Hello,

We hire out small plant, and our customers keep asking for a walk-behind, water-fed petrol saw that cuts joints and trenches in concrete and asphalt. We would like 800 a year.

It must take 356 mm diamond blades with a 25.4 mm bore and a drive-pin hole 28.6 mm off centre, running at 3,200 to 4,000 rpm. We need 100 mm of cut, and at least 10 mm under the blade when it is raised. Going from one to the other should take no more than eight turns of a hand control and 50 N of effort, and the depth must hold by itself. The blade sits on the right. Our workshop should be able to move it to the left.

Please use our fleet engine: 163 cc, 3.6 kW at 3,600 rpm, 15 kg, with a 19.05 mm keyed shaft 106 mm above its feet. The foot holes are 162 x 78 mm apart, and the shaft-end face is tapped 5/16-24. All other screws should be metric. Water comes from a 3/4 in garden hose at up to 6 bar and must reach both faces of the blade.

The operator needs a marker ahead of the saw that follows the slab and can be set within 2 mm of the blade's line. It will be knocked sideways with 50 N. Allow for 250 N on the handlebar and a 500 N upward kick at the blade mounting. Everything works outdoors in wet slurry.

The saw has to pass a 600 mm gate, stow in 1.2 m of van floor under a 1.1 m shelf, and weigh no more than 65 kg. The handlebar should come off without tools, and blades should be changed with the saw on its wheels.

Our manufacturer has machining, sheet-metal, welding and assembly shops, and the usual outside foundries, forges, moulders, extruders, platers and stockists.

Regards,
Plant purchasing

The designer's answer:

**What the slab and the engine dictate**

A 356 mm blade has a radius of 178 mm. For a 100 mm cut, its axis must come within 78 mm of the slab. For 10 mm of clearance it must rise to 188 mm. The engine gives 3,600 W / 377 rad/s = 9.6 Nm, so torque is modest. The hard loads are the engine's weight on the depth control, the 500 N kick and the 250 N on the bar.

**Getting the blade down without moving the operator**

| Choice | Options | Result |
|---|---|---|
| Drive | Blade on the crankshaft | With the axis 78 mm up, the engine's feet would be 28 mm below the slab. Rejected |
| | Belt to a lower shaft | Chosen |
| Depth | Tilt the whole saw | The bar is 975 mm from the rear axle, so the 17° that 110 mm of travel needs would move it 0.29 m. Rejected |
| | Vertical slide and screw | 110 mm of travel in eight turns needs a 14 mm lead, which is too steep on a 20 mm screw to hold by itself. Rejected |
| | Truck rocking in a wheeled frame | The bar stays still and a short link does the work. Chosen |

The frame rolls on 203 mm rear and 102 mm front wheels, 238 mm apart. The front wheels run under the deck, whose underside comes down to 123 mm above the slab there, so they must be small. On them the frame stands 9.4° nose-down.

The truck carries the engine, blade shaft and guards, and rocks 19.5° about the rear axle. The blade shaft is 371 mm ahead of the axle and 24.5 mm above it in truck axes. At full depth its height is 101.5 − 371 sin 9.4° + 24.5 cos 9.4° = 65 mm, which gives 113 mm of cut. At full lift it is 190.7 mm, which leaves 12.7 mm under the blade.

**The depth link: turns against effort**

A crank turns an M20 x 2.5 stud in a nut welded to the depth tube. The tube's foot is pinned to the truck's tail. The link's arm about the axle grows from 33 mm at full depth to 65 mm at full lift. Its stroke is 16.9 mm, or 6.7 turns.

I estimate 3 kN in the link at full depth and 2 kN at mid-depth, to be measured. With ordinary grease (friction 0.15) the mid-depth torque is 2,000 N x 9.19 mm x tan 12.3° = 4.0 Nm. A detent spring adds 0.35 Nm, so the 79 mm crank needs 55 N. Fresh molybdenum paste brings that to about 42 N. Starting up from full depth takes 60 to 81 N.

A longer arm lowers the effort but adds turns. Even at the full eight turns, the start would still take about 69 N. With that longer arm a 109 mm crank would reach 50 N, but it would leave only 17 mm between the grip and the handlebar's legs, too little for the operator's knuckles. I keep the quick link and report the miss. To cure it, a lifting spring between frame and truck must bring the link's load down to (50 N x 79 mm − 0.35 Nm) / 2.0 mm = 1.8 kN or less, at the cost of some weight; the effort must then be measured, as the friction is assumed.

The thread's lead angle is 2.5° and its friction angle at least 6.6°, so it locks itself. The detent only resists creep from vibration. One self-aligning bearing under the console holds the stud, because the link swings 3.7°. The stud's tail runs 22 to 39 mm deep in the tube's greased mouth, which keeps the two in line.

The console spans 227 mm. Taking 3 kN at its middle gives 170 Nm and about 77 MPa in its 6 mm channel section.

**Belt, shaft and blade clamp**

Two equal 63.5 mm pulleys keep the blade at 3,600 rpm. The belt pull is 9.6 Nm / 31.75 mm = 302 N, or 19 N on each of 16 ribs. The engine slides 10.5 mm each way in slots, which gives about 14 mm of belt slack for fitting and 15 mm of take-up.

The shaft is 25 mm ground bar in two pillow blocks. The blade seat overhangs its bearing by 65 mm, so 500 N gives 32.5 Nm and 21 MPa. With the blade on the left the overhang is 125 mm, which gives 62.5 Nm and 41 MPa, not counting the notch of the pulley's keyway. Both ends have a flat and a thread, so either can take the flanges. The blade end's thread is left-hand, so that cutting drag tightens the screw.

**Guarding and water**

The blade guard is two cast halves, welded at the seam and tied by a screw. It clears the blade by 5.1 mm at its closest, the tie boss. Its two lower screws sit in open slots in the right cheek. With the top screw out and these slack, it lifts off.

A quarter-turn valve feeds two 3.5 mm jets in the guard, one for each face of the blade.

The guard's walls are 5 mm thick, but 8.5 mm round the water port. Under hard shaking I estimate 32 MPa there in a 5 mm wall, where I would allow 20. Even if the stress falls only in step with the thickness, 8.5 mm brings it to 32 MPa x 5 / 8.5 = 19 MPa.

**The marker**

A 575 mm arm pivots on the deck. A 76 mm roller follows the slab, and its axle is also the rod that carries the pointer disc. The rod slides through the blade's plane and a thumb screw clamps it. The pivot's 0.08 mm of clearance over a 12 mm wide arm could let the tip wander nearly 4 mm, so a disc spring holds the arm flat against a bronze washer.

**How the pieces are made at 800 a year**

| Pieces | Material | Process | What it asks of the shape |
|---|---|---|---|
| Frame sides, guards, crank wheel | Aluminium A356 | Cast, machine, powder coat | Draft, even walls, fillets |
| Deck, console, deck ribs, clevis and pointer lugs | S355 | Laser, bend where needed, weld, coat | One bend radius, reliefs |
| Up-stop, stop clip | S355 | Laser, bend, zinc plate | Holes clear of the bends |
| Cheeks, inner guard, belt pan | S235 | Laser, tap or bend, coat | Holes at least 0.8 of the thickness |
| Cross tubes, pointer arm | S235 | Saw, drill, weld, coat | Stock sections |
| Depth tube | S235 | Saw, drill, weld, zinc plate | Stock pipe, nut centred on its guide |
| Handlebar | S235, 25 x 2 tube | CNC bend, drill, coat | 63 mm bends, straights between |
| Blade shaft | C45 ground bar | Saw, mill, tap, zinc plate | One diameter |
| Blade flanges | C45 | Turn, drill, zinc plate | Seat square to the bore |
| Pulleys | Aluminium 6061-T6 | Turn, broach, tap | Straight bore |
| Nozzle | Brass | Saw, drill, tap | Straight passages |
| Knobs; pointer disc | Glass-filled nylon; acetal | Mould | Even walls |

Engine, wheels, bearings, belt, valve, controls and fasteners are bought.

**Closing the frame round the truck**

1. Weld and coat the truck, then fit the up-stop, blade shaft, engine, belt and left-hand guards.
2. Press the bushes into the frame sides. Put the cross tubes, front axle and truck into the left side, then close the right side over them.
3. Pin the depth tube to the truck and add the console with its bearing, stud and crank.
4. Fit the rear wheels, flanges, blade guard, water line and marker, then the handlebar.

**Check against the brief**

| Target | Verdict |
|---|---|
| Blade bore and pin | Met: 25.35 mm seat, pin at 28.6 mm |
| 3,200 to 4,000 rpm | Met: 3,600 |
| Cut 100 mm, lift 10 mm | Met: 113 and 12.7 mm |
| Eight turns | Met: 6.7 |
| 50 N on the control | **Missed**: 55 N at mid-depth with ordinary grease, up to 81 N from full depth |
| Depth holds by itself | Met by the thread angles; creep under vibration to be tested |
| Blade moved to the left | To be tested; the shaft end, left cheek and a second pointer lug are provided |
| Fleet engine, metric screws | Met; only the three engine-face screws are inch |
| Water at 6 bar to both faces | To be tested; grit will block the 3.5 mm jets first |
| Marker within 2 mm | Can be set; holding it to be tested |
| 50 N on the marker | Met by calculation in the arm (157 MPa at its pivot hole, where S235 yields at 235 MPa) and in its S355 lug (50 N x 596 mm / 108 mm³ = 276 MPa with the arm folded); pivot bolt to be tested |
| 250 N on the bar | **Missed**: with the front wheels blocked, an estimated 40 to 60 N tips the saw. Bar 74 MPa (250 N x 457 mm / 2 legs / 770 mm³), frame side about 41 MPa; joints to be tested |
| 500 N at the blade | Shaft 21 MPa, or 41 MPa with the blade on the left; the keyway's notch must still be worked out, and truck welds to be tested |
| 600 mm gate | Met: 527 mm with the marker rod fully out |
| 1.2 m floor, 1.1 m shelf | Met: about 1.02 m with the marker folded, 0.99 m high |
| 65 kg | 55 kg estimated, without the lifting spring, anti-tip feet and travelling nut; to be weighed with them |
| Bar off without tools | Met: two hand knobs |
| Blade change on wheels | Met: the guard lifts off at full lift |
| Wet slurry | Coated, plated or stainless parts and sealed wheel bearings; to be tested |

**Weak spots to mend**

- The wheelbase is short. With the front wheels blocked, an estimated 40 to 60 N on the bar tips the saw forward. For the brief's 250 N the frame needs anti-tip feet (250 − 40) N x 0.95 m / 540 N = 0.37 m ahead of these wheels. That is just beyond the blade guard and costs about 40 mm of floor length; the room for their arms under the truck's nose at full depth must be checked.
- Winding the crank against a stop with 150 N puts (11.9 − 0.35) Nm / 2.0 mm = 5.7 kN in the link, and about 7.8 kN with fresh molybdenum paste. I allow the bearing 3.3 kN. At full lift the up-stop would yield beside its bolt holes and, with fresh paste, bend. The manual must warn of this and the first saws must be tested for it. A nut travelling on a threaded spacer fixed to the crank wheel, and kept from turning by the console, must end the crank's travel both ways before the truck meets the frame; it must be set on each saw within the 2.7 mm of spare lift.
- Under hard shaking the blade guard has little in hand: an estimated 19 MPa beside the water port, where I would allow 20. The guard's cheek is at its limit too; the thicker wall at the port adds only about 11 g to the guard's 2.5 kg. Measure the real shaking and test the first guards before release; unless that shows more in hand, the cheek must be thicker than its 8 mm and the port's wall thicker than 8.5 mm.

The model that follows doesn't have the lifting spring, the anti-tip feet or the crank's travelling nut yet. All three hold up its release.

design.py (build123d, millimetres) builds the pieces and their assembly, and ends with product, the parts list, where each made piece names the folder of its shop programs. Its other words: bodies: what moves as one, the first standing still; joins: how the copies of a body hold; joints: a tree, each at 0 in the pose drawn; after: joints that move first; holds_by: the pair that keeps a setting, or hand, or load; stops: copies that meet at the end of a range; loops: pins that close a linkage; couples: gears, screws, belts and cables; rolls: how it runs on the floor; cables: drawn only; order: each copy with the way it comes from, and how far; show: about six seconds of the product at work; comes_out: pulls right out; along: threaded on before the wire is fixed; bends: pressed aside as the other moves; yearly: how many are made in a year; spec: the ratings, loads, sizes and flows of such a product. Part 1 of 3:

FILE: design.py
from functools import cache
from math import atan2, cos, degrees, dist, radians, sin, sqrt

from build123d import *

# Machine axes: origin in the middle of the rear axle, x forward along the deck, y to the operator's left.

# Wheels and stance
REAR_D, REAR_W, REAR_Y = 203, 56, 135.7
FRONT_D, FRONT_W, FRONT_X = 102, 38, 238
PITCH = 9.4  # the frame stands nose-down on its small front wheels
FRONT_Z = (FRONT_X * sin(radians(PITCH)) - (REAR_D - FRONT_D) / 2) / cos(radians(PITCH))
AXLE_D, AXLE_BORE, AXLE_L, COTTER_Y, SHIM_T = 20, 20.25, 412, 195.4, 1.2
COLLAR_W, PLAY = 14, 0.3
BUSH_D, BUSH_L, BUSH_FLANGE = 24, 20, 2  # ISO 2795, in the truck's pivot

# Frame; u runs forward along the console, v up the leaning columns
LEAN, COLUMN_U, COLUMN_W = 20, -103, 50
SIDE_Y, SIDE_T, SIDE_WALL, RIB = 114, 19, 6, 5
SOCKET_D, SOCKET_FLOOR, SOCKET_BORE, AXLE_BOSS, AXLE_BOSS_D = 49, -2, 35.2, 0.5, 34
SOCKET_H = (9, 14, 14)  # the air cleaner passes the upper one at full lift
CROSS_D, CROSS_WALL, CROSS_V, CROSS_X, PLUG_L, PLUG_SUNK = 35, 2, 306, (-110, 138), 15, 3
RECESS_D, RECESS_FLOOR, CONSOLE_RECESS_D = 28, -9, 20
CONSOLE_V, CONSOLE_U, CONSOLE_R, CONSOLE_BOLT_U, CONSOLE_BOLT_V = 512, (-160, 10), 16, (-141, -13), 494
SHEET, PLATE, CHEEK_T = 3, 5, 8
CONSOLE_T, CONSOLE_LIP = 6, 27  # carries the depth link's thrust
END_H, END_GAP = 24, 0.5  # the console's end plates keep 1.5 d round their bolts
BAR_D, BAR_WALL, BAR_R, BAR_Y, BAR_FOOT_V, KNOB_V = 25, 2, 63, 140, 394, 442
BAR_KNEE_V, BAR_TILT, BAR_WIDEST, BAR_TOP = 700, 35, (205, 213), (290, 72)  # corners: along the loop, across
GRIP_D, GRIP_L = 33, 100
KNOB_R, KNOB_H, KNOB_HEAD = 38, 24.5, 15

# Truck
DECK_Z, DECK_Y, DECK_REAR, SKIRT_Z = 66, 111, -23, 12
NOSE_X, NOSE_Y, NOSE_Z = (295, 447), (-130, 190), 15
RIB_Y = 45
LIFT = 19.5  # from full depth to the up-stop
SHAFT_X, BLOCK_H, BLOCK_Y, BLOCK_BOLTS, BLOCK_FOOT = 371, 36.5, 106, (-47, 52.5), 16  # pillow blocks: 205 size, short slotted foot
SHAFT_Z = DECK_Z - PLATE - BLOCK_H
GUARD_HOLES = [(-51, 54), (0, 97.5), (51, 54)]  # from the blade shaft
HOOK_X, HOOK_W, HOOK_T, HOOK_HOLES = 74, 56, 6, [(78, 40), (102, 40)]
LUG_Y, PIVOT_X, PIVOT_Z = (-47, 80), 429, 102
TENSION_X, TENSION_Y, TENSION_Z = 338, 69, 12
ENGINE_TRAVEL = 10.5  # each way: 14 of slack to lift the belt's ribs out of both pulleys, and 15 of take-up

# Drive
CRANK_X, CRANK_H, CRANK_D, CRANK_KEY = 228, 106, 19.05, 4.76  # 3/4 in shaft, 3/16 in key
CRANK_Z = DECK_Z + CRANK_H
FOOT_X, FOOT_Y, FOOT_H, FOOT_FRONT, PTO_Y = (-99, 63), (2, 80), 22, 75, 118
PTO_HOLES = [(-32.5, 32.5), (-32.5, -32.5), (32.5, -32.5)]  # 92 mm bolt circle
PTO_THREAD, PTO_TAP = (7.94, 1.058), 16  # 5/16-24 UNF, the SAE J609 face of an engine with a 3/4 in shaft
SHAFT_D, SHAFT_FIT, SHAFT_Y, SHAFT_FLAT = 25, 0.01, (-163, 223), 11
SPANNER_FLATS, SHAFT_TAP = (87, 105), 41  # 22 across flats, from the blade end
RING_SCREW, RING_ANGLES = 15.3, (0, 120)
KEY_W, KEY_H, KEY_L, KEYWAY = 8, 7, 45, 4  # DIN 6885
PULLEY_D, PULLEY_L, PULLEY_Y, PULLEY_SCREW = 63.5, 52, 126, 46
RIBS, RIB_PITCH, RIB_FIRST, GROOVE_TOP, GROOVE_ROOT, GROOVE_DEEP = 16, 2.34, 3, 2, 0.5, 2.06  # ISO 9982 PJ
BELT_CENTRES = dist((CRANK_X, CRANK_Z), (SHAFT_X, SHAFT_Z))
BELT_SLOPE = degrees(atan2(SHAFT_Z - CRANK_Z, SHAFT_X - CRANK_X))
COVER_DEEP, COVER_WALL, COVER_EARS, COVER_SCREW = 55, 4, [(34, 61), (-40, 57)], (153, -75)  # from the crankshaft
FLANGE_D, FLANGE_HUB_D, FLANGE_HUB_L, FLANGE_L, FLANGE_SEAT, FLANGE_SCREW = 76, 42, 16, 28, 20, 8
ARBOR_D, ARBOR_L, DRIVE_PIN_R, RELIEF_D, RELIEF = 25.35, 8, 28.6, 68, 1.5  # 1 in blade bore with drive-pin hole
OUTER_L = 14
PAN_T, PAN_EDGE = 2, [(-192, 35), (-24, -38), (14, -38), (76, -9.5)]  # under the belt, from the blade shaft

# Blade guard, from the blade shaft
GUARD_R, GUARD_HALF, GUARD_WALL, GUARD_RAKE, GUARD_DROP = 197, 33, 5, 15, 22
BLADE_Y = NOSE_Y[0] - CHEEK_T - GUARD_HALF
GUARD_TIE, NOZZLE, TIE_DEEP, GUARD_BOSS = (-24, 188), (-127, 166), 30, 16
PORT_WALL = 8.5  # the guard's wall round the water port, where shaking strains it most
NOZZLE_W, NOZZLE_L, NOZZLE_SEAT, PORT_TAP, GALLERY, GALLERY_D = 20, 40, PORT_WALL + 0.55, 12.5, 15, 5
GALLERY_L, GALLERY_TAP = 33, 7
JET_D, JET_X, JET_TILT = 3.5, 10, 10  # a jet for each face of the blade, on its core just under the segments
CUP_D, CUP_DEEP, CUP_BOSS = 84, 58, 8.4

# Depth link
LINK_U, LINK_PIN_V = -33, 87
LINK_BOLT_Y, LINK_HOLE, HOUSING_T, HOUSING_CENTRE = 35.5, 36, 17, 9.5  # light flange bearing, 204 size
SWIVEL_V = CONSOLE_V - CONSOLE_T - HOUSING_CENTRE
RING_V, STUD_TOP_V, STUD_L, STUD_PITCH, TUBE_V, WHEEL_V = (SWIVEL_V - 18, SWIVEL_V + 7), 580, 180, 2.5, (72, 439), 541
TUBE_D, TUBE_WALL, CLEVIS_Y = 26.9, 4, 14  # 3/4 in pipe, thick-walled
GUIDE_D, GUIDE_L = 20.25, 45  # the tube's greased mouth carries the stud's tail beyond the nut
WHEEL_D, WHEEL_RIM_Z, WHEEL_HUB_H, WHEEL_SCREW, HANDLE_R, HANDLE_Z = 200, 53, 41, 22, 79, 66
SLEEVE_D, SLEEVE_L, SPINDLE_L, HANDLE_L = 25, 100, 50, 106
DETENT_T, DETENT_H, DETENT_GAP, DETENT_BACK, DETENT_DROP = 0.8, 16, 29.4, 13, 5.5
DETENT_FREE = 4  # degrees that each arm is bent further than it sits

# Pointer
ARM_H, ARM_W, ARM_WALL, ARM_TAIL, POINTER_L, FORK_L, FORK_W = 25, 12, 1.5, 15, 575, 49, 46
FORK_T = 2
PIVOT_D, THRUST_T, SPRING_H = 14, 2, 1.2  # the disc spring, 1.8 free, presses with 700 N: the folded arm stays up, the lowered one follows the floor
PIVOT_L = SPRING_H + THRUST_T + ARM_W
ARM_Y = LUG_Y[0] - PIVOT_L + ARM_W / 2
ROLLER_D, ROD_D, ROD_L, ROD_TIP, DISC_D, DISC_T, DISC_Y = 76, 10, 240, 15, 67, 8, -163
CLAMP_L, CLAMP_W, CLAMP_WALL, THUMB_Y = 30, 20, 3, 43
POINTER_DOWN, POINTER_UP = -34.5, 103  # on the floor at full lift; on the stop clip

# Controls and water
THROTTLE_U, THROTTLE_Y, THROTTLE_DROP, THROTTLE_SWING = -99, -92, 42, 28
THROTTLE_SCREWS, SWITCH_AT, SPARE_HOLE = [(-124, -76), (-74, -76)], (-40, -63), (-65, 94)
GOVERNOR = (CRANK_X - 103, -10, DECK_Z + 236)  # the engine's clamp for the throttle cable
SWITCH_D = 22  # 22 mm panel mounting
VALVE_U, VALVE_V, VALVE_Y, VALVE_STEM, VALVE_SCREWS = -108, 230, -90, -34, [(18, -13), (18, 13)]
VALVE_ENDS = (VALVE_STEM - 28, VALVE_STEM + 28)
BRACKET_T, BRACKET_HOLE = 4, 21.75  # the valve rings well above twice the engine's speed
NPT, NPT_IN, NPT_PORT = 21.3, 13.6, 15  # 1/2 NPT, and how far it enters when tight
BSP, HOSE_D = 13.16, 16  # G1/4; 3/8 x 5/8 in hose

UP = (Align.CENTER, Align.CENTER, Align.MIN)
DOWN = (Align.CENTER, Align.CENTER, Align.MAX)
CUT = Mode.SUBTRACT


def turned(x, z, angle):
    return (x * cos(radians(angle)) - z * sin(radians(angle)), x * sin(radians(angle)) + z * cos(radians(angle)))


def col(u, v):
    """Side-view x and z of a point given along the console and up the column."""
    return turned(u, v, LEAN)


SOCKETS = [col(COLUMN_U, CROSS_V), *[(x, 0) for x in CROSS_X]]
AXLES = [(0, 0), (FRONT_X, FRONT_Z)]
CONSOLE_BOLTS = [col(u, CONSOLE_BOLT_V) for u in CONSOLE_BOLT_U]
VALVE_BOLTS = [col(VALVE_U + u, VALVE_V + v) for u, v in VALVE_SCREWS]
KNOB_AT, LINK_PIN = col(COLUMN_U, KNOB_V), col(LINK_U, LINK_PIN_V)
BLOCK_HOLES = [(SHAFT_X + x, s * BLOCK_Y) for s in (-1, 1) for x in BLOCK_BOLTS]
FEET = [(CRANK_X + x, y) for x in FOOT_X for y in FOOT_Y]
STROKE = dist(col(LINK_U, SWIVEL_V), turned(*LINK_PIN, LIFT)) - (SWIVEL_V - LINK_PIN_V)
CRANK_TURN = 360 * STROKE / STUD_PITCH
BAR_HALF = [Vector(COLUMN_U, BAR_Y, BAR_FOOT_V), Vector(COLUMN_U, BAR_Y, BAR_KNEE_V),
            *[Vector(COLUMN_U - w * sin(radians(BAR_TILT)), y, BAR_KNEE_V + w * cos(radians(BAR_TILT))) for w, y in (BAR_WIDEST, BAR_TOP)]]
BAR_PATH = [Vector(p.X, -p.Y, p.Z) for p in BAR_HALF] + BAR_HALF[::-1]


def outline(*corners):
    """A polygon of (x, y) or (x, y, corner radius)."""
    points = [c[:2] for c in corners]
    if sum(a[0] * b[1] - b[0] * a[1] for a, b in zip(points, points[1:] + points[:1])) < 0:
        points.reverse()
    with BuildSketch() as sketch:
        Polygon(*points, align=None)
        for x, y, radius in (c for c in corners if len(c) == 3):
            fillet(sketch.vertices().sort_by_distance((x, y, 0))[0], radius)
    return sketch.sketch


def strip(thickness, radius, *middle):
    """The section of a sheet that is bent along these mid-thickness points."""
    with BuildSketch() as sketch:
        with BuildLine():
            FilletPolyline(*middle, radius=radius + thickness / 2)
        trace(line_width=thickness)
    return sketch.sketch


def spun(*corners):
    """A solid of revolution about z, from (radius, z) corners."""
    with BuildPart() as part:
        with BuildSketch(Plane.XZ):
            add(outline(*corners))
        revolve()
    return part.part


def slab(sketch, depth, taper=1.5, edge=0):
    """A drafted body below z = 0, with its far edges rounded."""
    with BuildPart() as part:
        extrude(sketch, amount=depth, dir=(0, 0, -1), taper=taper)
        if edge:
            fillet(part.edges().group_by(Axis.Z)[0], edge)
    return part.part


def tube(outside, bore, length):
    with BuildPart() as part:
        Cylinder(outside / 2, length, align=UP)
        Hole(bore / 2)
    return part.part


def hexagon(flats, start, height):
    with BuildPart() as part:
        with BuildSketch(Plane.XY.offset(start)):
            RegularPolygon(flats / 2, 6, major_radius=False)
        extrude(amount=height)
    return part.part


# ---------------------------------------------------------------- frame

GROOVE = Rot(0, 0, LEAN) * Pos(COLUMN_U, BAR_FOOT_V + 2, SIDE_Y - BAR_Y) * Rot(-90, 0, 0)  # axis of a handlebar leg


@cache
def side_outline():
    half, rear, front = COLUMN_W / 2, COLUMN_U - COLUMN_W / 2, COLUMN_U + COLUMN_W / 2
    dip = degrees(atan2(FRONT_Z, FRONT_X - CROSS_X[1]))
    toe = [Vector(AXLES[1]) + Vector(turned(half, s * half, dip)) for s in (1, -1)]
    heel = (rear + half * sin(radians(LEAN))) / cos(radians(LEAN))
    return outline((*col(-165, CONSOLE_V), CONSOLE_R), (*col(40, CONSOLE_V), CONSOLE_R), (*col(front, 420), 25), (*col(front, 180), 50),
                   (49, half, 50), (CROSS_X[1] + 6, half, 60), (toe[0].X, toe[0].Y, half - 1), (toe[1].X, toe[1].Y, half - 1),
                   (CROSS_X[1], -half, 60), (heel, -half, half), (*col(rear, 412), 40))


@cache
def side_pockets():
    """The hollows between the rim, ribs and bosses of a side casting."""
    ribs = [(KNOB_AT, SOCKETS[0]), (KNOB_AT, CONSOLE_BOLTS[1]), (col(-62, 505), col(-62, 440)), (SOCKETS[1], (-45, 85))]
    with BuildSketch() as pockets:
        add(side_outline())
        offset(amount=-SIDE_WALL)
        for places, d in ((SOCKETS, SOCKET_D + 2), (AXLES, 44), (CONSOLE_BOLTS, 30), ([KNOB_AT], 28), (VALVE_BOLTS, 16)):
            with Locations(*places):
                Circle(d / 2, mode=CUT)
        for a, b in ribs:
            SlotCenterPoint((Vector(a) + Vector(b)) / 2, b, RIB, mode=CUT)
    with BuildPart() as part:
        for face in pockets.faces().filter_by(lambda f: f.area > 150):
            with BuildSketch(mode=Mode.PRIVATE) as pocket:
                add(face)
                offset(amount=-3.5)
                offset(amount=3.5)
            add([slab(f, SIDE_T - SIDE_WALL, 2, 2) for f in pocket.faces()])
        with Locations(GROOVE * Pos(0, 0, -16)):
            Cylinder(BAR_D / 2 + 5.5, 150, align=UP, mode=CUT)  # metal behind the handlebar groove
    return part.part


@cache
def side_recesses():
    """The cores that form the bolt recesses, with their prints beyond the outer face."""
    with BuildPart() as part:
        for places, d in ((SOCKETS, RECESS_D), (CONSOLE_BOLTS, CONSOLE_RECESS_D)):
            with Locations(*places):
                add(spun((0, RECESS_FLOOR), (d / 2, RECESS_FLOOR, 2), (d / 2 + 0.4, -SIDE_T), (d / 2 - 0.4, -SIDE_T - 15), (0, -SIDE_T - 15)))
    return part.part


@cache
def side_blank():
    """The left side as cast: inner rim at z = 0, outer face below it, parted at the floor of its pockets."""
    with BuildPart() as part:
        with BuildSketch(Plane.XY.offset(SIDE_WALL - SIDE_T)):
            add(side_outline())
        extrude(amount=SIDE_T - SIDE_WALL, taper=1)
        with Locations((0, 0, SIDE_WALL - SIDE_T)):
            add(slab(side_outline(), SIDE_WALL, 1, 3))
        add(side_pockets(), mode=CUT)
        for place, d, height in (*[(p, SOCKET_D, h) for p, h in zip(SOCKETS, SOCKET_H)], *[(p, AXLE_BOSS_D, AXLE_BOSS) for p in AXLES]):
            with BuildSketch():
                with Locations(place):
                    Circle(d / 2)
            extrude(amount=height, taper=1.5)
        with Locations(GROOVE):
            add(spun((0, -12), (BAR_D / 2, -10), (BAR_D / 2, 140), (0, 140)), mode=CUT)
        add(side_recesses(), mode=CUT)
    return part.part


@cache
def make_left_side():
    with BuildPart() as part:
        add(side_blank())
        with Locations(*[(x, z, SOCKET_FLOOR) for x, z in SOCKETS]):
            Cylinder(SOCKET_BORE / 2, 2 * max(SOCKET_H), align=UP, mode=CUT)
        with Locations(*SOCKETS, *CONSOLE_BOLTS):
            Hole(9 / 2)
        for place, d in zip(AXLES, (BUSH_D, AXLE_BORE)):
            with Locations(place):
                Hole(d / 2)
        with Locations(KNOB_AT):
            Hole(10 / 2)
        with Locations(*VALVE_BOLTS):
            Hole(6 / 2, 15)
    return part.part


def make_right_side():
    return mirror(make_left_side(), Plane.XZ)


@cache
def make_cross_tube():
    return tube(CROSS_D, CROSS_D - 2 * CROSS_WALL, 2 * (SIDE_Y - SOCKET_FLOOR))


@cache
def make_tube_plug():
    r = CROSS_D / 2 - CROSS_WALL - 0.15
    return spun((4, 0), (r - 1, 0), (r, 1), (r, PLUG_L - 1), (r - 1, PLUG_L), (4, PLUG_L))


def make_console():
    rear, front = CONSOLE_U
    t, mid = CONSOLE_T, -CONSOLE_T / 2
    with BuildPart() as part:
        with BuildSketch(Plane.XZ):
            add(strip(t, CONSOLE_R - t, (rear - mid, -CONSOLE_LIP), (rear - mid, mid), (front + mid, mid), (front + mid, -CONSOLE_LIP)))
        extrude(amount=SIDE_Y - END_GAP, both=True)
        with BuildSketch():
            for places, d in (([(LINK_U, 0)], LINK_HOLE), ([(LINK_U, s * LINK_BOLT_Y) for s in (-1, 1)], 9), (THROTTLE_SCREWS, 5.5), ([SWITCH_AT], SWITCH_D + 0.4), ([SPARE_HOLE], 8)):
                with Locations(*places):
                    Circle(d / 2)
            with Locations((THROTTLE_U + 6, THROTTLE_Y)):
                SlotOverall(82, 9)
        extrude(amount=-t, mode=CUT)
    return part.part


@cache
def make_console_end():
    """Fills the console's channel and takes its bolts; x runs along the console, y up the column."""
    rear, front = CONSOLE_U[0] + CONSOLE_T + END_GAP, CONSOLE_U[1] - CONSOLE_T - END_GAP
    top, r = CONSOLE_V - CONSOLE_T, CONSOLE_R - CONSOLE_T
    with BuildPart() as part:
        with BuildSketch():
            add(outline((rear, top, r), (front, top, r), (front, top - END_H, 3), (rear, top - END_H, 3)))
            with Locations(*[(u, CONSOLE_BOLT_V) for u in CONSOLE_BOLT_U]):
                Circle(9 / 2, mode=CUT)
        extrude(amount=CONSOLE_T)
    return part.part


def make_handlebar():
    with BuildPart() as part:
        with BuildLine() as path:
            FilletPolyline(*BAR_PATH, radius=BAR_R)
        with BuildSketch(Plane(BAR_PATH[0])):
            Circle(BAR_D / 2)
            Circle(BAR_D / 2 - BAR_WALL, mode=CUT)
        sweep(path=path.wire())
        with Locations(Pos(COLUMN_U, 0, KNOB_V) * Rot(90, 0, 0)):
            Hole(10.5 / 2)
    return part.part


@cache
def make_knob():
    """Three lobes, hollow underneath, moulded over the head of its bolt; z = 0 bears on the washer."""
    with BuildPart() as part:
        for wall, mode in ((0, Mode.ADD), (2.5, CUT)):
            for z, inset in ((KNOB_H - 11, wall), (KNOB_H - wall, wall + 0.3)):
                with BuildSketch(Plane.XY.offset(z)) as lobes:
                    Circle(KNOB_R - inset)
                    with PolarLocations(58, 3, 60):
                        Circle(42 + inset, mode=CUT)
                    fillet(lobes.vertices(), 4 - inset)
            loft(ruled=True, mode=mode)
        fillet(part.edges().group_by(Axis.Z)[-1], 1.5)
        add(spun((0, 0), (9, 0), (9.3, KNOB_HEAD - 5), (12.3, KNOB_HEAD - 2), (12.6, KNOB_H - 2), (0, KNOB_H - 2)))
        with Locations((0, 0, KNOB_HEAD)):
            add(bolt(10, 55), mode=CUT)
    return part.part


def make_front_axle():
    r, length = AXLE_D / 2, 2 * (SIDE_Y + SIDE_T)
    return spun((0, 0), (r - 1, 0), (r, 1), (r, length - 1), (r - 1, length), (0, length))

# ---------------------------------------------------------------- truck

def make_deck():
    mid, skirt, end = DECK_Z - PLATE / 2, DECK_Y - PLATE / 2, NOSE_X[0] - 6
    with BuildPart() as part:
        with BuildSketch(Plane.YZ.offset(DECK_REAR)):
            add(strip(PLATE, PLATE, (-skirt, DECK_REAR), (-skirt, mid), (skirt, mid), (skirt, DECK_REAR)))
        extrude(amount=end - DECK_REAR)
        with BuildSketch(Plane.XZ):
            add(outline((DECK_REAR, DECK_Z), (end, DECK_Z), (end, SKIRT_Z, 6), (-DECK_REAR, SKIRT_Z, 6), (-DECK_REAR, DECK_REAR, 22), (DECK_REAR, DECK_REAR, 22)))
            with Locations(SOCKETS[2]):
                Circle(SOCKET_D / 2, mode=CUT)  # rests on the front sockets at full depth
            Circle(AXLE_BORE / 2, mode=CUT)
        extrude(amount=DECK_Y, both=True, mode=Mode.INTERSECT)
        with BuildSketch(Plane.XZ.offset(-DECK_Y)):
            with Locations(*HOOK_HOLES):
                Circle(9 / 2)
        extrude(amount=PLATE, mode=CUT)
        with Locations((NOSE_X[0], 0, mid)):
            Box(20, 2 * DECK_Y - 26, PLATE)  # neck between the bend reliefs
        with BuildSketch(Plane.XZ.offset(-NOSE_Y[1])):
            add(strip(PLATE, PLATE, (NOSE_X[0], mid), (NOSE_X[1] - PLATE / 2, mid), (NOSE_X[1] - PLATE / 2, NOSE_Z)))
        extrude(amount=NOSE_Y[1] - NOSE_Y[0])
        with BuildSketch(Plane.XY.offset(DECK_Z)):
            with Locations(*FEET):
                SlotCenterToCenter(2 * ENGINE_TRAVEL, 9)
            with Locations(*BLOCK_HOLES):
                Circle(10.5 / 2)
            with Locations((NOSE_X[0], PULLEY_Y + PULLEY_L / 2)):
                RectangleRounded(220, PULLEY_L, 5)  # belt opening
        extrude(amount=-PLATE, mode=CUT)
    return part.part


def cheek_outline():
    half, low = NOSE_X[1] - SHAFT_X, NOSE_Z - SHAFT_Z
    return outline((-half, low, 3), (half, low, 3), (half, 60, 3), (25.5, 110.5, 3), (-25.5, 110.5, 3), (-half, 60, 3))

def cheek(arch, hole):
    with BuildPart() as part:
        with BuildSketch():
            add(cheek_outline())
            with Locations((0, -20)):
                SlotCenterToCenter(40, arch, rotation=90, mode=CUT)
            with Locations(*GUARD_HOLES):
                Circle(hole / 2, mode=CUT)
        extrude(amount=CHEEK_T)
    return part.part


def make_cheek():
    """The left one; the belt slides through its arch onto the pulley."""
    return cheek(2 * BLOCK_H, 8)


def make_guard_cheek():
    """The right one; the blade guard's two lower screws drop into its slots."""
    with BuildPart() as part:
        add(cheek(FLANGE_HUB_D + 2, 9))
        with BuildSketch():
            with Locations(*[(x, y + 25) for x, y in GUARD_HOLES[::2]]):
                SlotCenterToCenter(50, 9, rotation=90)
        extrude(amount=CHEEK_T, mode=CUT)
    return part.part


def make_rear_axle():
    with BuildPart() as part:
        Cylinder(AXLE_D / 2, AXLE_L)
        with Locations(*[Pos(0, 0, s * COTTER_Y) * Rot(90, 0, 0) for s in (-1, 1)]):
            Hole(3.2 / 2)
    return part.part


@cache
def make_clevis_lug():
    top, under = LINK_PIN_V + 15, DECK_Z - PLATE
    with BuildPart() as part:
        with BuildSketch():
            add(outline((*col(LINK_U - 15, top), 6), (*col(LINK_U + 15, top), 6), (*col(LINK_U + 15, 71), 4), (20, under), (20, -20, 18), (*col(LINK_U - 15, -6), 30)))
            Circle(AXLE_BORE / 2, mode=CUT)
            with Locations((20, under)):
                Rectangle(60, 6, align=(Align.MAX, Align.MIN), mode=CUT)
            with Locations(LINK_PIN):
                Circle(10.3 / 2, mode=CUT)
        extrude(amount=PLATE)
    return part.part


@cache
def make_pointer_lug():
    with BuildPart() as part:
        with BuildSketch():
            add(outline((-14, DECK_Z - PIVOT_Z), (12, DECK_Z - PIVOT_Z), (12, 14, 11), (-14, 14, 3)))
            Circle(10.5 / 2, mode=CUT)
        extrude(amount=PLATE)
    return part.part


def make_tension_lug():
    with BuildPart() as part:
        with BuildSketch():
            add(outline((-9, -TENSION_Z), (35, -TENSION_Z), (35, 11, 4), (-9, 11, 4)))
            Circle(8 / 2, mode=CUT)
        extrude(amount=CHEEK_T)
    return part.part


def make_up_stop():
    """As it hangs at full lift, with its foot flat under the left side."""
    leg, foot = DECK_Y - PLATE - HOOK_T / 2, -(COLUMN_W + HOOK_T) / 2
    with BuildPart() as part:
        with BuildSketch(Plane.YZ.offset(HOOK_X)):
            add(strip(HOOK_T, HOOK_T, (leg, 100), (leg, foot), (SIDE_Y + SIDE_T - 1, foot)))
        extrude(amount=HOOK_W / 2, both=True)
        with Locations(Rot(0, -LIFT, 0)):
            with Locations((0, 0, DECK_Z - 2 * PLATE - 1)):
                Box(400, 400, 50, align=UP, mode=CUT)
            with Locations(*[Pos(x, 0, z) * Rot(90, 0, 0) for x, z in HOOK_HOLES]):
                Hole(9 / 2)
    return part.part


@cache
def make_deck_rib():
    """Bridges the neck where the skirts end; the front bolt plate slides in its notch, and the blade shaft passes under its nose."""
    top, bolt_x = DECK_Z - PLATE, CRANK_X + FOOT_X[1]
    rear, front, notch = bolt_x - 31, bolt_x + 31, top - PLATE - 1
    with BuildPart() as part:
        with BuildSketch():
            add(outline((170, top), (rear, top), (rear, notch, 1), (front, notch, 1), (front, top), (436, top), (436, top - 18, 5),
                        (350, top - 18, 20), (front, top - 36, 20), (rear, top - 36, 20), (170, top - 8, 3)))
        extrude(amount=PLATE)
    return part.part


@cache
def make_bolt_plate():
    with BuildPart() as part:
        with BuildSketch():
            with Locations((0, sum(FOOT_Y) / 2)):
                RectangleRounded(26, FOOT_Y[1] - FOOT_Y[0] + 20, 3)
            with Locations(*[(0, y) for y in FOOT_Y]):
                Circle(9 / 2, mode=CUT)
        extrude(amount=PLATE)
    return part.part


# ---------------------------------------------------------------- drive

def make_blade_shaft():
    """Along z from the right end, which is tapped left-hand so that the cut tightens its screw; either end takes the flanges; key and flats face +x."""
    length, r = SHAFT_Y[1] - SHAFT_Y[0], (SHAFT_D - SHAFT_FIT) / 2
    with BuildPart() as part:
        Cylinder(r, length, align=UP)
        with Locations(Plane.XY.offset(length), Plane.YX):
            add(spun((0, 0), (6, 0), (6, -SHAFT_TAP - 3), (0, -SHAFT_TAP - 6)), mode=CUT)
        with BuildSketch(Plane.ZY.offset(KEYWAY - SHAFT_D / 2)):
            with Locations((PULLEY_Y - SHAFT_Y[0] + PULLEY_L - KEY_L / 2, 0)):
                SlotOverall(KEY_L, KEY_W)
        extrude(amount=-KEY_H, mode=CUT)
        with Locations((SHAFT_FLAT, 0, 0), (SHAFT_FLAT, 0, length - FLANGE_SEAT + 1)):
            Box(5, SHAFT_D, FLANGE_SEAT - 1, align=(Align.MIN, Align.CENTER, Align.MIN), mode=CUT)
        with Locations((0, 0, SPANNER_FLATS[0])), PolarLocations(SHAFT_FLAT, 2):  # to hold the shaft against the blade screw
            Box(5, SHAFT_D, SPANNER_FLATS[1] - SPANNER_FLATS[0], align=(Align.MIN, Align.CENTER, Align.MIN), mode=CUT)
    return part.part


def grooved(radius):
    """The flanks of the belt's grooves, from the pulley's inner end."""
    steps = ((-GROOVE_TOP / 2, 0), (-GROOVE_ROOT / 2, GROOVE_DEEP), (GROOVE_ROOT / 2, GROOVE_DEEP), (GROOVE_TOP / 2, 0))
    return [(radius - deep, RIB_FIRST + k * RIB_PITCH + along) for k in range(RIBS) for along, deep in steps]


def pulley(bore, key, key_top):
    r = PULLEY_D / 2
    with BuildPart() as part:
        add(spun((bore / 2, 0.5), (bore / 2 + 0.5, 0), (r - 0.5, 0), (r, 0.5), *grooved(r), (r, PULLEY_L - 0.5), (r - 0.5, PULLEY_L), (bore / 2, PULLEY_L)))
        Box(key_top, key, PULLEY_L, align=(Align.MIN, Align.CENTER, Align.MIN), mode=CUT)
        with Locations(*[Rot(0, 0, a) * Pos(0, 0, PULLEY_SCREW) * Rot(0, 90, 0) for a in (0, 90)]):
            Cylinder(8 / 2, PULLEY_D, align=UP, mode=CUT)
    return part.part


SHAFT_KEY_TOP, CRANK_KEY_TOP = SHAFT_D / 2 - KEYWAY + KEY_H, CRANK_D / 2 + 2.1
SHAFT_HUB, CRANK_HUB = (SHAFT_D, KEY_W + 0.07, SHAFT_KEY_TOP + 0.3), (CRANK_D, CRANK_KEY + 0.05, CRANK_KEY_TOP + 0.3)  # sliding fits of DIN 6885 and ANSI B17.1


def make_shaft_pulley():
    return pulley(*SHAFT_HUB)


def make_engine_pulley():
    return pulley(*CRANK_HUB)


INNER_FLANGE = [(FLANGE_HUB_D / 2 - 1, 0), (FLANGE_HUB_D / 2, 1), (FLANGE_HUB_D / 2, FLANGE_HUB_L), (FLANGE_D / 2 - 3, FLANGE_HUB_L + 3), (FLANGE_D / 2, FLANGE_HUB_L + 6), (FLANGE_D / 2, FLANGE_L),
                (ARBOR_D / 2, FLANGE_L), (ARBOR_D / 2, FLANGE_L + ARBOR_L - 1), (ARBOR_D / 2 - 1, FLANGE_L + ARBOR_L)]
OUTER_FLANGE = [(FLANGE_D / 2, 0), (FLANGE_D / 2, 5), (FLANGE_D / 2 - 3, 8), (22, OUTER_L - 1), (17, OUTER_L - 1), (16, OUTER_L)]


def make_inner_flange():
    with BuildPart() as part:
        add(spun(*INNER_FLANGE, (6.5, FLANGE_L + ARBOR_L), (6.5, FLANGE_SEAT), (SHAFT_D / 2, FLANGE_SEAT), (SHAFT_D / 2, 0.5), (SHAFT_D / 2 + 0.5, 0)))
        with Locations((0, 0, FLANGE_L - RELIEF)):
            add(tube(RELIEF_D, ARBOR_D + 6, RELIEF), mode=CUT)
        with Locations((-DRIVE_PIN_R, 0)):
            Hole(8.5 / 2)
        with Locations(Pos(0, 0, FLANGE_SCREW) * Rot(0, 90, 0)):
            Cylinder(8 / 2, FLANGE_HUB_D / 2 + 1, align=UP, mode=CUT)
    return part.part


def make_outer_flange():
    r = ARBOR_D / 2 + 0.075
    with BuildPart() as part:
        add(spun(*OUTER_FLANGE, (6.5, OUTER_L), (6.5, ARBOR_L + 1), (r, ARBOR_L + 1), (r, RELIEF), (RELIEF_D / 2, RELIEF), (RELIEF_D / 2, 0)))
        with Locations((-DRIVE_PIN_R, 0)):
            Hole(8 / 2)
    return part.part


# ---------------------------------------------------------------- guards

def cover_wedge(inset=0, below=0):
    """The belt guard's straight sides, from the crankshaft."""
    low, i = DECK_Z + 2 - CRANK_Z - below, inset
    return outline((37 - 0.4 * i, 44 - i, 3), (200 - 1.5 * i + 1.1 * below, low), (-44 + i, low), (-52 + i, 0, 20))


def make_inner_guard():
    with BuildPart() as part:
        with BuildSketch():
            add(cover_wedge())
            Circle(60)
            for ear in COVER_EARS:
                SlotCenterPoint(Vector(ear) * 0.8, ear, 22)
            with Locations(COVER_SCREW):
                Circle(12)
            Circle(25, mode=CUT)
            for places, d in ((PTO_HOLES, 9), (COVER_EARS, 6), ([COVER_SCREW], 6.6)):
                with Locations(*places):
                    Circle(d / 2, mode=CUT)
        extrude(amount=SHEET)
    return part.part


@cache
def cover_room():
    with BuildPart() as room:
        add(slab(cover_wedge(COVER_WALL, 12), COVER_DEEP - COVER_WALL, 1, 2))
        add(spun((0, 0), (55, 0), (54.5, -7, 2), (49, -7), (47.5, -COVER_DEEP - 6, 3), (0, -COVER_DEEP - 6)))
    return room.part


@cache
def cover_blank():
    with BuildPart() as part:
        add(slab(cover_wedge(), COVER_DEEP, 1, 2))
        add(spun((0, 0), (60, 0), (59.5, -11, 3), (53, -11), (51.5, -COVER_DEEP - 10, 5), (0, -COVER_DEEP - 10)))
        with BuildSketch():
            for ear in COVER_EARS:
                SlotCenterPoint(Vector(ear) * 0.8, ear, 18)
        extrude(amount=-COVER_WALL)
        add(cover_room(), mode=CUT)
        with Locations(COVER_SCREW):
            add(spun((0, 0), (8, 0), (7.5, -20, 3), (0, -20)))
    return part.part


def make_belt_guard():
    with BuildPart() as part:
        add(cover_blank())
        with Locations(*COVER_EARS):
            Hole(6.6 / 2)
        with Locations(COVER_SCREW):
            Hole(6 / 2, 14)
    return part.part


def make_belt_pan():
    """Closes the belt guard's foot and passes under the shaft pulley; its plate lies between the left cheek and the shaft guard."""
    t, half, rear = PAN_T, NOSE_X[1] - SHAFT_X, PAN_EDGE[0][0]
    top, deep = DECK_Z - SHAFT_Z - 2 * t, NOSE_Y[1] + CHEEK_T + t - DECK_Y - 2
    flanges = [*[(a, b, deep) for a, b in zip(PAN_EDGE, PAN_EDGE[1:])], ((-half - 1, top), (rear + 24, top), 21)]
    with BuildPart() as part:
        with BuildSketch():
            add([cheek_outline(), outline(*PAN_EDGE, (half, top), (rear, top))])
            Circle(FLANGE_HUB_D / 2 + 1, mode=CUT)
            with Locations(*GUARD_HOLES):
                Circle(9 / 2, mode=CUT)
        extrude(amount=t)
        for a, b, reach in flanges:
            along = (Vector(b) - Vector(a)).normalized()
            with BuildSketch(Plane(Vector(b) - along * 1.5, along.cross(Vector(0, 0, 1)), -along)):
                add(strip(t, t, (-1, t / 2), (2.5 * t, t / 2), (2.5 * t, reach)))
            extrude(amount=dist(a, b) - 3)
    return part.part


def cup_room():
    return spun((0, 0), (CUP_D / 2 - 5, 0), (CUP_D / 2 - 7, 5 - CUP_DEEP, 3), (0, 5 - CUP_DEEP))


@cache
def cup_blank():
    with BuildPart() as part:
        add(slab(cheek_outline(), 5, 2, 1.5))
        add(spun((0, 0), (CUP_D / 2 + 4, 0), (CUP_D / 2 + 3.8, -6), (CUP_D / 2, -6, 3), (CUP_D / 2 - 2, -CUP_DEEP, 6), (0, -CUP_DEEP)))
        with Locations(*GUARD_HOLES):
            add(spun((0, 0), (10, 0), (9.5, -CUP_BOSS), (0, -CUP_BOSS)))
        add(cup_room(), mode=CUT)
    return part.part


def make_shaft_guard():
    with BuildPart() as part:
        add(cup_blank())
        with Locations(*GUARD_HOLES):
            Hole(9 / 2)
    return part.part


def guard_body(wall):
    """One half of the blade guard from its seam at z = 0; with a wall, the room inside it."""
    r, w, step, deep = GUARD_R - wall, wall, -57, GUARD_HALF - wall
    panel = outline((-255 + w, -100), (-242 + w, -48, 60), (-242 + w, -3 - 0.6 * w, 10), (step + w, 105 - 0.6 * w, 8), (step + w, 191 - 3 * w, 3),
                    (-42 - w, 191 - 3 * w, 3), (77 - w, 91 - w / 2, 45), (77 - w, -100))
    back = NOZZLE[0] + (PORT_WALL if wall else 0)
    block = outline((back, 120), (back, 183 - w, 3), (-88, 183 - w, 20), (step, 192 - w, 10), (-40, 192 - w), (-40, 120))
    seam = [(r - 2, 0)] if wall else [(r + 1, 0), (r + 0.8, -3), (r - 1, -3.5)]
    with BuildPart() as body:
        add(split(spun((0, 0), *seam, (r - (3 if wall else 1.6), 2 - deep, 19 - w), (0, 2 - deep)), Plane.YZ.offset(step + 2 + w), mode=Mode.PRIVATE))
        add(split(spun((0, 0), (r, 0), (r - 1, 4 - deep, 3), (0, 4 - deep)), Plane.YZ.offset(step + 2 + w), Keep.BOTTOM, mode=Mode.PRIVATE))
        add(slab(block, deep - 4, 1.5, 2))
        add(slab(panel, deep, 1.5, 1.5))
        if not wall:
            for proud, width in ((0, 25), (1, 3)):  # the pad over the tie screw, and the seam's bead along it
                add(slab(outline((-122, 175), (-122, 182.5 + proud), (-89, 182.5 + proud, 20), (-36, 198.5 + proud, 140), (8 - proud, 198.5 + proud), (8 - proud, 175)), width, 1.5, 0.8))
    return body.part


@cache
def guard_opening():
    """What is open under the guard: all below its raked edge, and the notch for the flanges."""
    edge = lambda x: turned(x, -GUARD_DROP, GUARD_RAKE)
    return outline((-300, -60), (-251, -60), (*edge(-267.5), 6), (*edge(-68), 6), (-33, 44, 5), (28, 44, 12), (*edge(44), 4), edge(230), (230, -220), (-300, -220))


@cache
def guard_blank():
    with BuildPart() as part:
        add(guard_body(0))
        add(guard_body(GUARD_WALL), mode=CUT)
        extrude(guard_opening(), amount=-GUARD_HALF, mode=CUT)
        with Locations(*[(x, y, -GUARD_HALF) for x, y in GUARD_HOLES]):
            add(spun((0, 1), (10, 1), (9.5, GUARD_BOSS), (0, GUARD_BOSS)))
        with Locations(GUARD_TIE):
            add(spun((0, 0), (6.4, 0), (6, -TIE_DEEP), (0, -TIE_DEEP)))
        with Locations(Pos(*NOZZLE) * Rot(0, 90, 0)):
            Cylinder(7, 3 * PORT_WALL, mode=CUT)
    return part.part


def guard_half(hole):
    with BuildPart() as part:
        add(guard_blank())
        with Locations(*GUARD_HOLES):
            Hole(hole / 2)
        with Locations(GUARD_TIE):
            Hole(6.6 / 2)
    return part.part


def make_guard_back():
    return guard_half(8)


def make_guard_front():
    return mirror(guard_half(10), Plane.XZ)  # its holes serve on the left cheek


JETS = [Pos(s * JET_X, 0, -GALLERY) * Rot(0, 0, -s * JET_TILT) * Rot(90, 0, 0) for s in (-1, 1)]


def make_nozzle():
    """Lies across the guard over the blade, drawn against the wall at z = 0 by the barb in its G1/4 port."""
    with BuildPart() as part:
        with BuildSketch(Plane.YZ):
            RectangleRounded(NOZZLE_W, NOZZLE_W, 2, align=(Align.CENTER, Align.MAX))
        extrude(amount=NOZZLE_L / 2, both=True)
        add(spun((0, 0), (BSP / 2, 0), (BSP / 2, -PORT_TAP), (5.9, -PORT_TAP), (5.9, -PORT_TAP - 2.1), (0, -PORT_TAP - 5.6)), mode=CUT)
        with Locations(Pos(NOZZLE_L / 2, 0, -GALLERY) * Rot(0, 90, 0)):
            add(spun((0, 0), (3, 0), (3, -GALLERY_TAP), (GALLERY_D / 2, -GALLERY_TAP), (GALLERY_D / 2, -GALLERY_L), (0, -GALLERY_L - 1.5)), mode=CUT)
        with Locations(*JETS):
            Cylinder(JET_D / 2, NOZZLE_W, align=UP, mode=CUT)
    return part.part


# ---------------------------------------------------------------- depth link

SPOKE = ((18, 34), (84, WHEEL_RIM_Z))  # middle of its two ends


@cache
def wheel_blank():
    with BuildPart() as part:
        add(spun((0, 0), (17, 0), (17.5, 13), (21, 15), (24, 35), (23.5, WHEEL_HUB_H, 2), (0, WHEEL_HUB_H)))
        with BuildSketch(Plane.XZ):
            with Locations((WHEEL_D / 2 - 11, WHEEL_RIM_Z)):
                SlotOverall(24, 22, rotation=90)
            with Locations((WHEEL_D / 2 - 11, WHEEL_RIM_Z + 13.5)):
                Circle(2.5, mode=CUT)  # groove round the crown
        revolve()
        for angle in (0, 120, 240):
            for (r, z), width in zip(SPOKE, (27, 21)):
                with BuildSketch(Plane(Rot(0, 0, angle) * Pos(r, 0, z) * Plane.YZ.location)):
                    SlotOverall(width, 10)
            loft()
        with Locations((HANDLE_R, 0)):
            add(spun((0, 43), (12.5, 43, 3), (13, WHEEL_RIM_Z), (12.5, HANDLE_Z), (0, HANDLE_Z)))
    return part.part


def make_crank_wheel():
    with BuildPart() as part:
        add(wheel_blank())
        Hole(20 / 2)
        with Locations((HANDLE_R, 0)):
            Hole(10 / 2)
        with Locations(Pos(0, 0, WHEEL_SCREW) * Rot(0, -90, 0)):
            Cylinder(8 / 2, 25, align=UP, mode=CUT)  # set screw
    return part.part


def make_handle_sleeve():
    r, seat = SLEEVE_D / 2, SPINDLE_L - 0.6
    return spun((6.15, 0), (r, 0), (r, SLEEVE_L - 1), (r - 1, SLEEVE_L), (9.5, SLEEVE_L), (9.5, seat), (6.15, seat))


def handle_room():
    return spun((0, 0), (SLEEVE_D / 2 - 0.3, 0), (SLEEVE_D / 2 - 0.3, SLEEVE_L - 1), (2.5, SLEEVE_L + 1), (2.5, HANDLE_L), (0, HANDLE_L))


def make_handle_grip():
    pads = [p for z in (17, 35, 53, 71) for p in ((16, z), (18.3, z + 2.3), (18.3, z + 15.2), (16, z + 17.5))]
    with BuildPart() as part:
        add(spun((0, 0), (25, 0, 1.5), (25, 4.5, 1.5), (16, 7, 5), *pads, (16, 95, 3), (21, 98, 1.5), (21, 102.5, 2.5), (6, HANDLE_L), (0, HANDLE_L)))
        with BuildSketch(Plane.XY.offset(17)):
            with PolarLocations(16.1 + 3 * sqrt(2), 6):
                Rectangle(6, 6, rotation=45)
        extrude(amount=71.5, mode=CUT)
        add(handle_room(), mode=CUT)
    return part.part


def make_spacer():
    return tube(25, 21, WHEEL_V - RING_V[1])


def make_depth_tube():
    with BuildPart() as part:
        add(tube(TUBE_D, TUBE_D - 2 * TUBE_WALL, TUBE_V[1] - TUBE_V[0]))
        with Locations((0, 0, TUBE_V[1] - TUBE_V[0])):
            add(spun((0, 0), (GUIDE_D / 2, 0), (GUIDE_D / 2, -GUIDE_L), (0, -GUIDE_L - 0.3 * GUIDE_D)), mode=CUT)
        with Locations(Pos(0, 0, LINK_PIN_V - TUBE_V[0]) * Rot(90, 0, 0)):
            Hole(10.2 / 2)
    return part.part


def make_detent():
    """A U whose arms press on the flats of the stud's nut, hung by a tab; the origin is its bolt."""
    t, arm, tip = DETENT_T, (DETENT_GAP + DETENT_T) / 2, LINK_BOLT_Y + 16
    with BuildPart() as part:
        with BuildSketch(Plane.XY.offset(-DETENT_DROP)):
            add(strip(t, 4 * t, (-arm, tip), (-arm, -DETENT_BACK), (arm, -DETENT_BACK), (arm, tip)))
        extrude(amount=-DETENT_H)
        with BuildSketch(Plane.YZ):
            add(strip(t, 4 * t, (-DETENT_BACK, -DETENT_DROP - 1), (-DETENT_BACK, -t / 2), (9, -t / 2)))
        extrude(amount=10, both=True)
        Hole(8.4 / 2)
    return part.part

# ---------------------------------------------------------------- pointer and water

def make_pointer_arm():
    with BuildPart() as part:
        with BuildSketch(Plane.YZ.offset(-ARM_TAIL)):
            RectangleRounded(ARM_W, ARM_H, 2)
            RectangleRounded(ARM_W - 2 * ARM_WALL, ARM_H - 2 * ARM_WALL, 2 - ARM_WALL, mode=CUT)
        extrude(amount=ARM_TAIL + POINTER_L - FORK_L)
        with Locations(Rot(90, 0, 0)):
            Hole(PIVOT_D / 2)
    return part.part


def make_pivot_sleeve():
    return tube(PIVOT_D - 0.08, 10.2, PIVOT_L)


def make_fork():
    leg, web = (FORK_W - FORK_T) / 2, FORK_T / 2 - FORK_L
    with BuildPart() as part:
        with BuildSketch():
            add(strip(FORK_T, FORK_T, (ARM_H, -leg), (web, -leg), (web, leg), (ARM_H, leg)))
        extrude(amount=ARM_H / 2, both=True)
        with BuildSketch(Plane.XZ):
            with Locations((-FORK_L, 0)):
                SlotCenterToCenter(2 * FORK_L, ARM_H)
            Circle(10.3 / 2, mode=CUT)
        extrude(amount=FORK_W, both=True, mode=Mode.INTERSECT)
    return part.part


def make_rod_clamp():
    with BuildPart() as part:
        with BuildSketch():
            RectangleRounded(CLAMP_W, CLAMP_L, 4)
            RectangleRounded(CLAMP_W - 2 * CLAMP_WALL, CLAMP_L - 2 * CLAMP_WALL, 4 - CLAMP_WALL, mode=CUT)
        extrude(amount=CLAMP_W / 2, both=True)
        with Locations(Rot(90, 0, 0)):
            Hole(10.3 / 2)
        with Locations(Pos(0, THUMB_Y - (FORK_W + CLAMP_L) / 2) * Rot(0, 90, 0)):
            Cylinder(6.6 / 2, CLAMP_W, align=UP, mode=CUT)
    return part.part


def make_pointer_rod():
    r = ROD_D / 2
    return spun((0, -ROD_L), (r - 1, -ROD_L), (r, 1 - ROD_L), (r, 0), (3, 0), (3, ROD_TIP - 0.8), (2.2, ROD_TIP), (0, ROD_TIP))

def make_pointer_disc():
    r = DISC_D / 2
    return spun((3.3, 0), (6.8, 0), (7, 2.5), (21, 2.5), (22, 1.5), (r, 3), (r, 5), (22.5, 6.5), (21, 5.5), (7, 5.5), (6.8, DISC_T), (3.3, DISC_T))


def make_stop_clip():  # its tab lies flat, where it is stronger than on edge
    """Lies over its lug, so that it can't turn, and reaches across behind the arm; the origin is the pivot."""
    top, across = 15 + SHEET / 2, -(2 + PLATE + PIVOT_L)
    with BuildPart() as part:
        with BuildSketch(Plane.YZ.offset(-32)):
            add(strip(SHEET, SHEET, (SHEET / 2, -11), (SHEET / 2, top), (across, top)))
        extrude(amount=43)
        with BuildSketch(Plane.XY.offset(top)):
            add(outline((-17, -PLATE - 3.5, 2), (12, -PLATE - 3.5), (12, -30), (-17, -30)))
        extrude(amount=SHEET, both=True, mode=CUT)
        with BuildSketch(Plane.XZ):
            add(outline((-32, 20), (11, 20), (11, -11, 10), (-11, -11, 10), (-32, 8)))
            Circle(10.5 / 2, mode=CUT)
        extrude(amount=30, both=True, mode=Mode.INTERSECT)
    return part.part


def make_valve_bracket():
    t, wall = BRACKET_T, -SIDE_Y - VALVE_Y
    with BuildPart() as part:
        with BuildSketch(Plane.XZ):
            add(strip(t, t, (23, t / 2), (wall + t / 2, t / 2), (wall + t / 2, 27)))
        extrude(amount=23, both=True)
        with BuildSketch():
            with Locations((wall, 0)):
                SlotCenterToCenter(-2 * wall, 46)
            Circle(BRACKET_HOLE / 2, mode=CUT)
        extrude(amount=30, mode=Mode.INTERSECT)
        with Locations(*[Pos(0, v, u) * Rot(0, 90, 0) for u, v in VALVE_SCREWS]):
            Hole(6.6 / 2)
    return part.part


# ---------------------------------------------------------------- bought parts

HEX = {5: (8, 3.5, 4.7), 6: (10, 4, 5.2), 8: (13, 5.3, 6.8), 10: (16, 6.4, 8.4), 12: (18, 7.5, 10.8), 20: (30, 12.5, 18)}  # flats, head, nut
WASHER = {5: (10, 5.3, 1), 6: (12, 6.4, 1.6), 8: (16, 8.4, 1.6), 10: (20, 10.5, 2), 12: (24, 13, 2.5)}


def shank(d, length):
    return spun((0, 0), (d / 2, 0), (d / 2, 0.6 - length), (d / 2 - 0.6, -length), (0, -length))


@cache
def bolt(d, length):
    return hexagon(HEX[d][0], 0, HEX[d][1]) + shank(d, length)


@cache
def cap_screw(d, length, head, key):
    return spun((0, 0), (head / 2, 0), (head / 2, d, 0.6), (0, d)) + shank(d, length) - hexagon(key, d / 2, d)


@cache
def set_screw(d, length):
    return shank(d, length) - hexagon(d / 2, -d / 2, d)


@cache
def nut(d, locking=False):
    flats, _, height = HEX[d]
    body = hexagon(flats, 0, height) + ([Cylinder(flats / 2 - 0.5, height + 0.3 * d, align=UP)] if locking else [])
    return body - Cylinder(d / 2, 4 * height)


@cache
def washer(d):
    return tube(*WASHER[d])


def make_pan_screw():
    return spun((0, 0), (4.75, 0), (4.75, 3.7, 2), (0, 3.7)) + shank(5, 16) - [Pos(0, 0, 3.7) * Box(a, b, 4) for a, b in ((5, 1), (1, 5))]


def make_face_screw():
    return hexagon(12.7, 0, 5.2) + shank(PTO_THREAD[0], PTO_TAP)


def make_dome_nut():
    return hexagon(10, 0, 5) + spun((0, 0), (4.75, 0), (4.75, 12, 4.5), (0, 12)) - Cylinder(3, 16)


def make_disc_spring():  # drawn 0.3 into the washer that it presses
    return spun((7.1, 0), (14, SPRING_H - 0.5), (14, SPRING_H + 0.3), (7.1, 0.8))


def make_bush():
    bore, r = AXLE_D / 2 + 0.03, BUSH_D / 2 + 0.02
    return spun((bore, -BUSH_FLANGE), (14, -BUSH_FLANGE), (14, 0), (r, 0), (r, BUSH_L - BUSH_FLANGE), (bore, BUSH_L - BUSH_FLANGE))


def make_spindle():
    return spun((0, -16), (5, -16), (5, 0), (6, 0), (6, SPINDLE_L), (9, SPINDLE_L), (9, SPINDLE_L + 9), (0, SPINDLE_L + 9)) - hexagon(6, SPINDLE_L + 4, 6)


def make_drive_pin():  # the raised grooves of its outer half are drawn as a plain swelling
    return spun((0, 0), (3.2, 0), (4, 0.8), (4, 9), (4.03, 10), (4.03, 15.2), (3.2, 16), (0, 16))


def make_thumb_screw():
    return shank(6, 12) + Cylinder(4.5, 2, align=UP) + Pos(0, 0, 8) * Rot(90, 0, 0) * extrude(Ellipse(10, 7), 1.8, both=True)


def make_cotter():
    legs = [Pos(0, -11) * Rot(90, 0, 0) * Rot(0, a, 0) * Cylinder(1.1, 14, align=UP) for a in (-12, 12)]  # spread after fitting
    return Pos(0, 14.5) * Torus(3.2, 1.3) + Rot(90, 0, 0) * Cylinder(1.5, 24) + legs


def make_rear_tyre():
    r, w = REAR_D / 2, REAR_W
    tread = [p for k in range(6) for z in [w / 2 + (k - 2.5) * 7] for p in ((r, z - 1.2), (r - 2.5, z - 0.8), (r - 2.5, z + 0.8), (r, z + 1.2))]
    return spun((70, 0), (r - 6, 0), (r, 5, 4), *tread, (r, w - 5, 4), (r - 6, w), (70, w), (70, w - 20), (75, w - 20), (75, 20), (70, 20))


def make_rear_hub():
    half = [(AXLE_BORE / 2, 0), (26, 0), (27, 7), (61, 7), (63, 4), (70, 0), (70, 20), (75, 20)]
    return spun(*half, *[(r, REAR_W - z) for r, z in half[::-1]])


def castor_wheel(d, width, bore, hub):
    r = d / 2
    half = [(bore / 2, -hub / 2), (15, -hub / 2), (16, 3 - width / 2), (r - 16, 3 - width / 2), (r - 15, 1 - width / 2), (r - 12, 1 - width / 2), (r - 11, -width / 2), (r, -width / 2, 5)]
    return spun(*half, *[(p[0], -p[1], *p[2:]) for p in half[::-1]])


def make_collar():
    return tube(32, AXLE_D + 0.05, COLLAR_W) - Pos(0, 0, COLLAR_W / 2) * Rot(0, 90, 0) * Cylinder(3, 20, align=UP)


def make_grip():
    r = GRIP_D / 2
    return spun((BAR_D / 2 - 0.3, -GRIP_L / 2), (r, -GRIP_L / 2, 3), (r, GRIP_L / 2, 3), (BAR_D / 2 - 0.3, GRIP_L / 2))


def make_pillow_block():
    with BuildPart() as part:
        with BuildSketch():
            Circle(35)
            add(outline((-30, 0), (30, 0), (33, BLOCK_H), (-33, BLOCK_H)))
        extrude(amount=10.5, both=True)
        with Locations((0, BLOCK_H - BLOCK_FOOT / 2)):
            Box(130, BLOCK_FOOT, 30)
        with BuildSketch(Plane.XZ):
            with GridLocations(101, 0, 2, 1):
                SlotOverall(18, 11)
        extrude(amount=-BLOCK_H, mode=CUT)
        with Locations(Rot(0, 0, 45) * Pos(0, -34) * Rot(90, 0, 0)):
            Cylinder(3, 10, align=UP)  # grease nipple
        Cylinder(17.05, 40, mode=CUT)
        Cylinder(20.05, 15.1, mode=CUT)
    return part.part


def make_block_ring():
    ring = spun((SHAFT_D / 2, -14.3), (17, -14.3), (17, -7.5), (20, -7.5), (20, 7.5), (17, 7.5), (17, 19.8), (SHAFT_D / 2, 19.8))
    return ring - [Rot(0, 0, a) * Pos(0, 0, RING_SCREW) * Rot(0, 90, 0) * Cylinder(3, 20, align=UP) for a in RING_ANGLES]
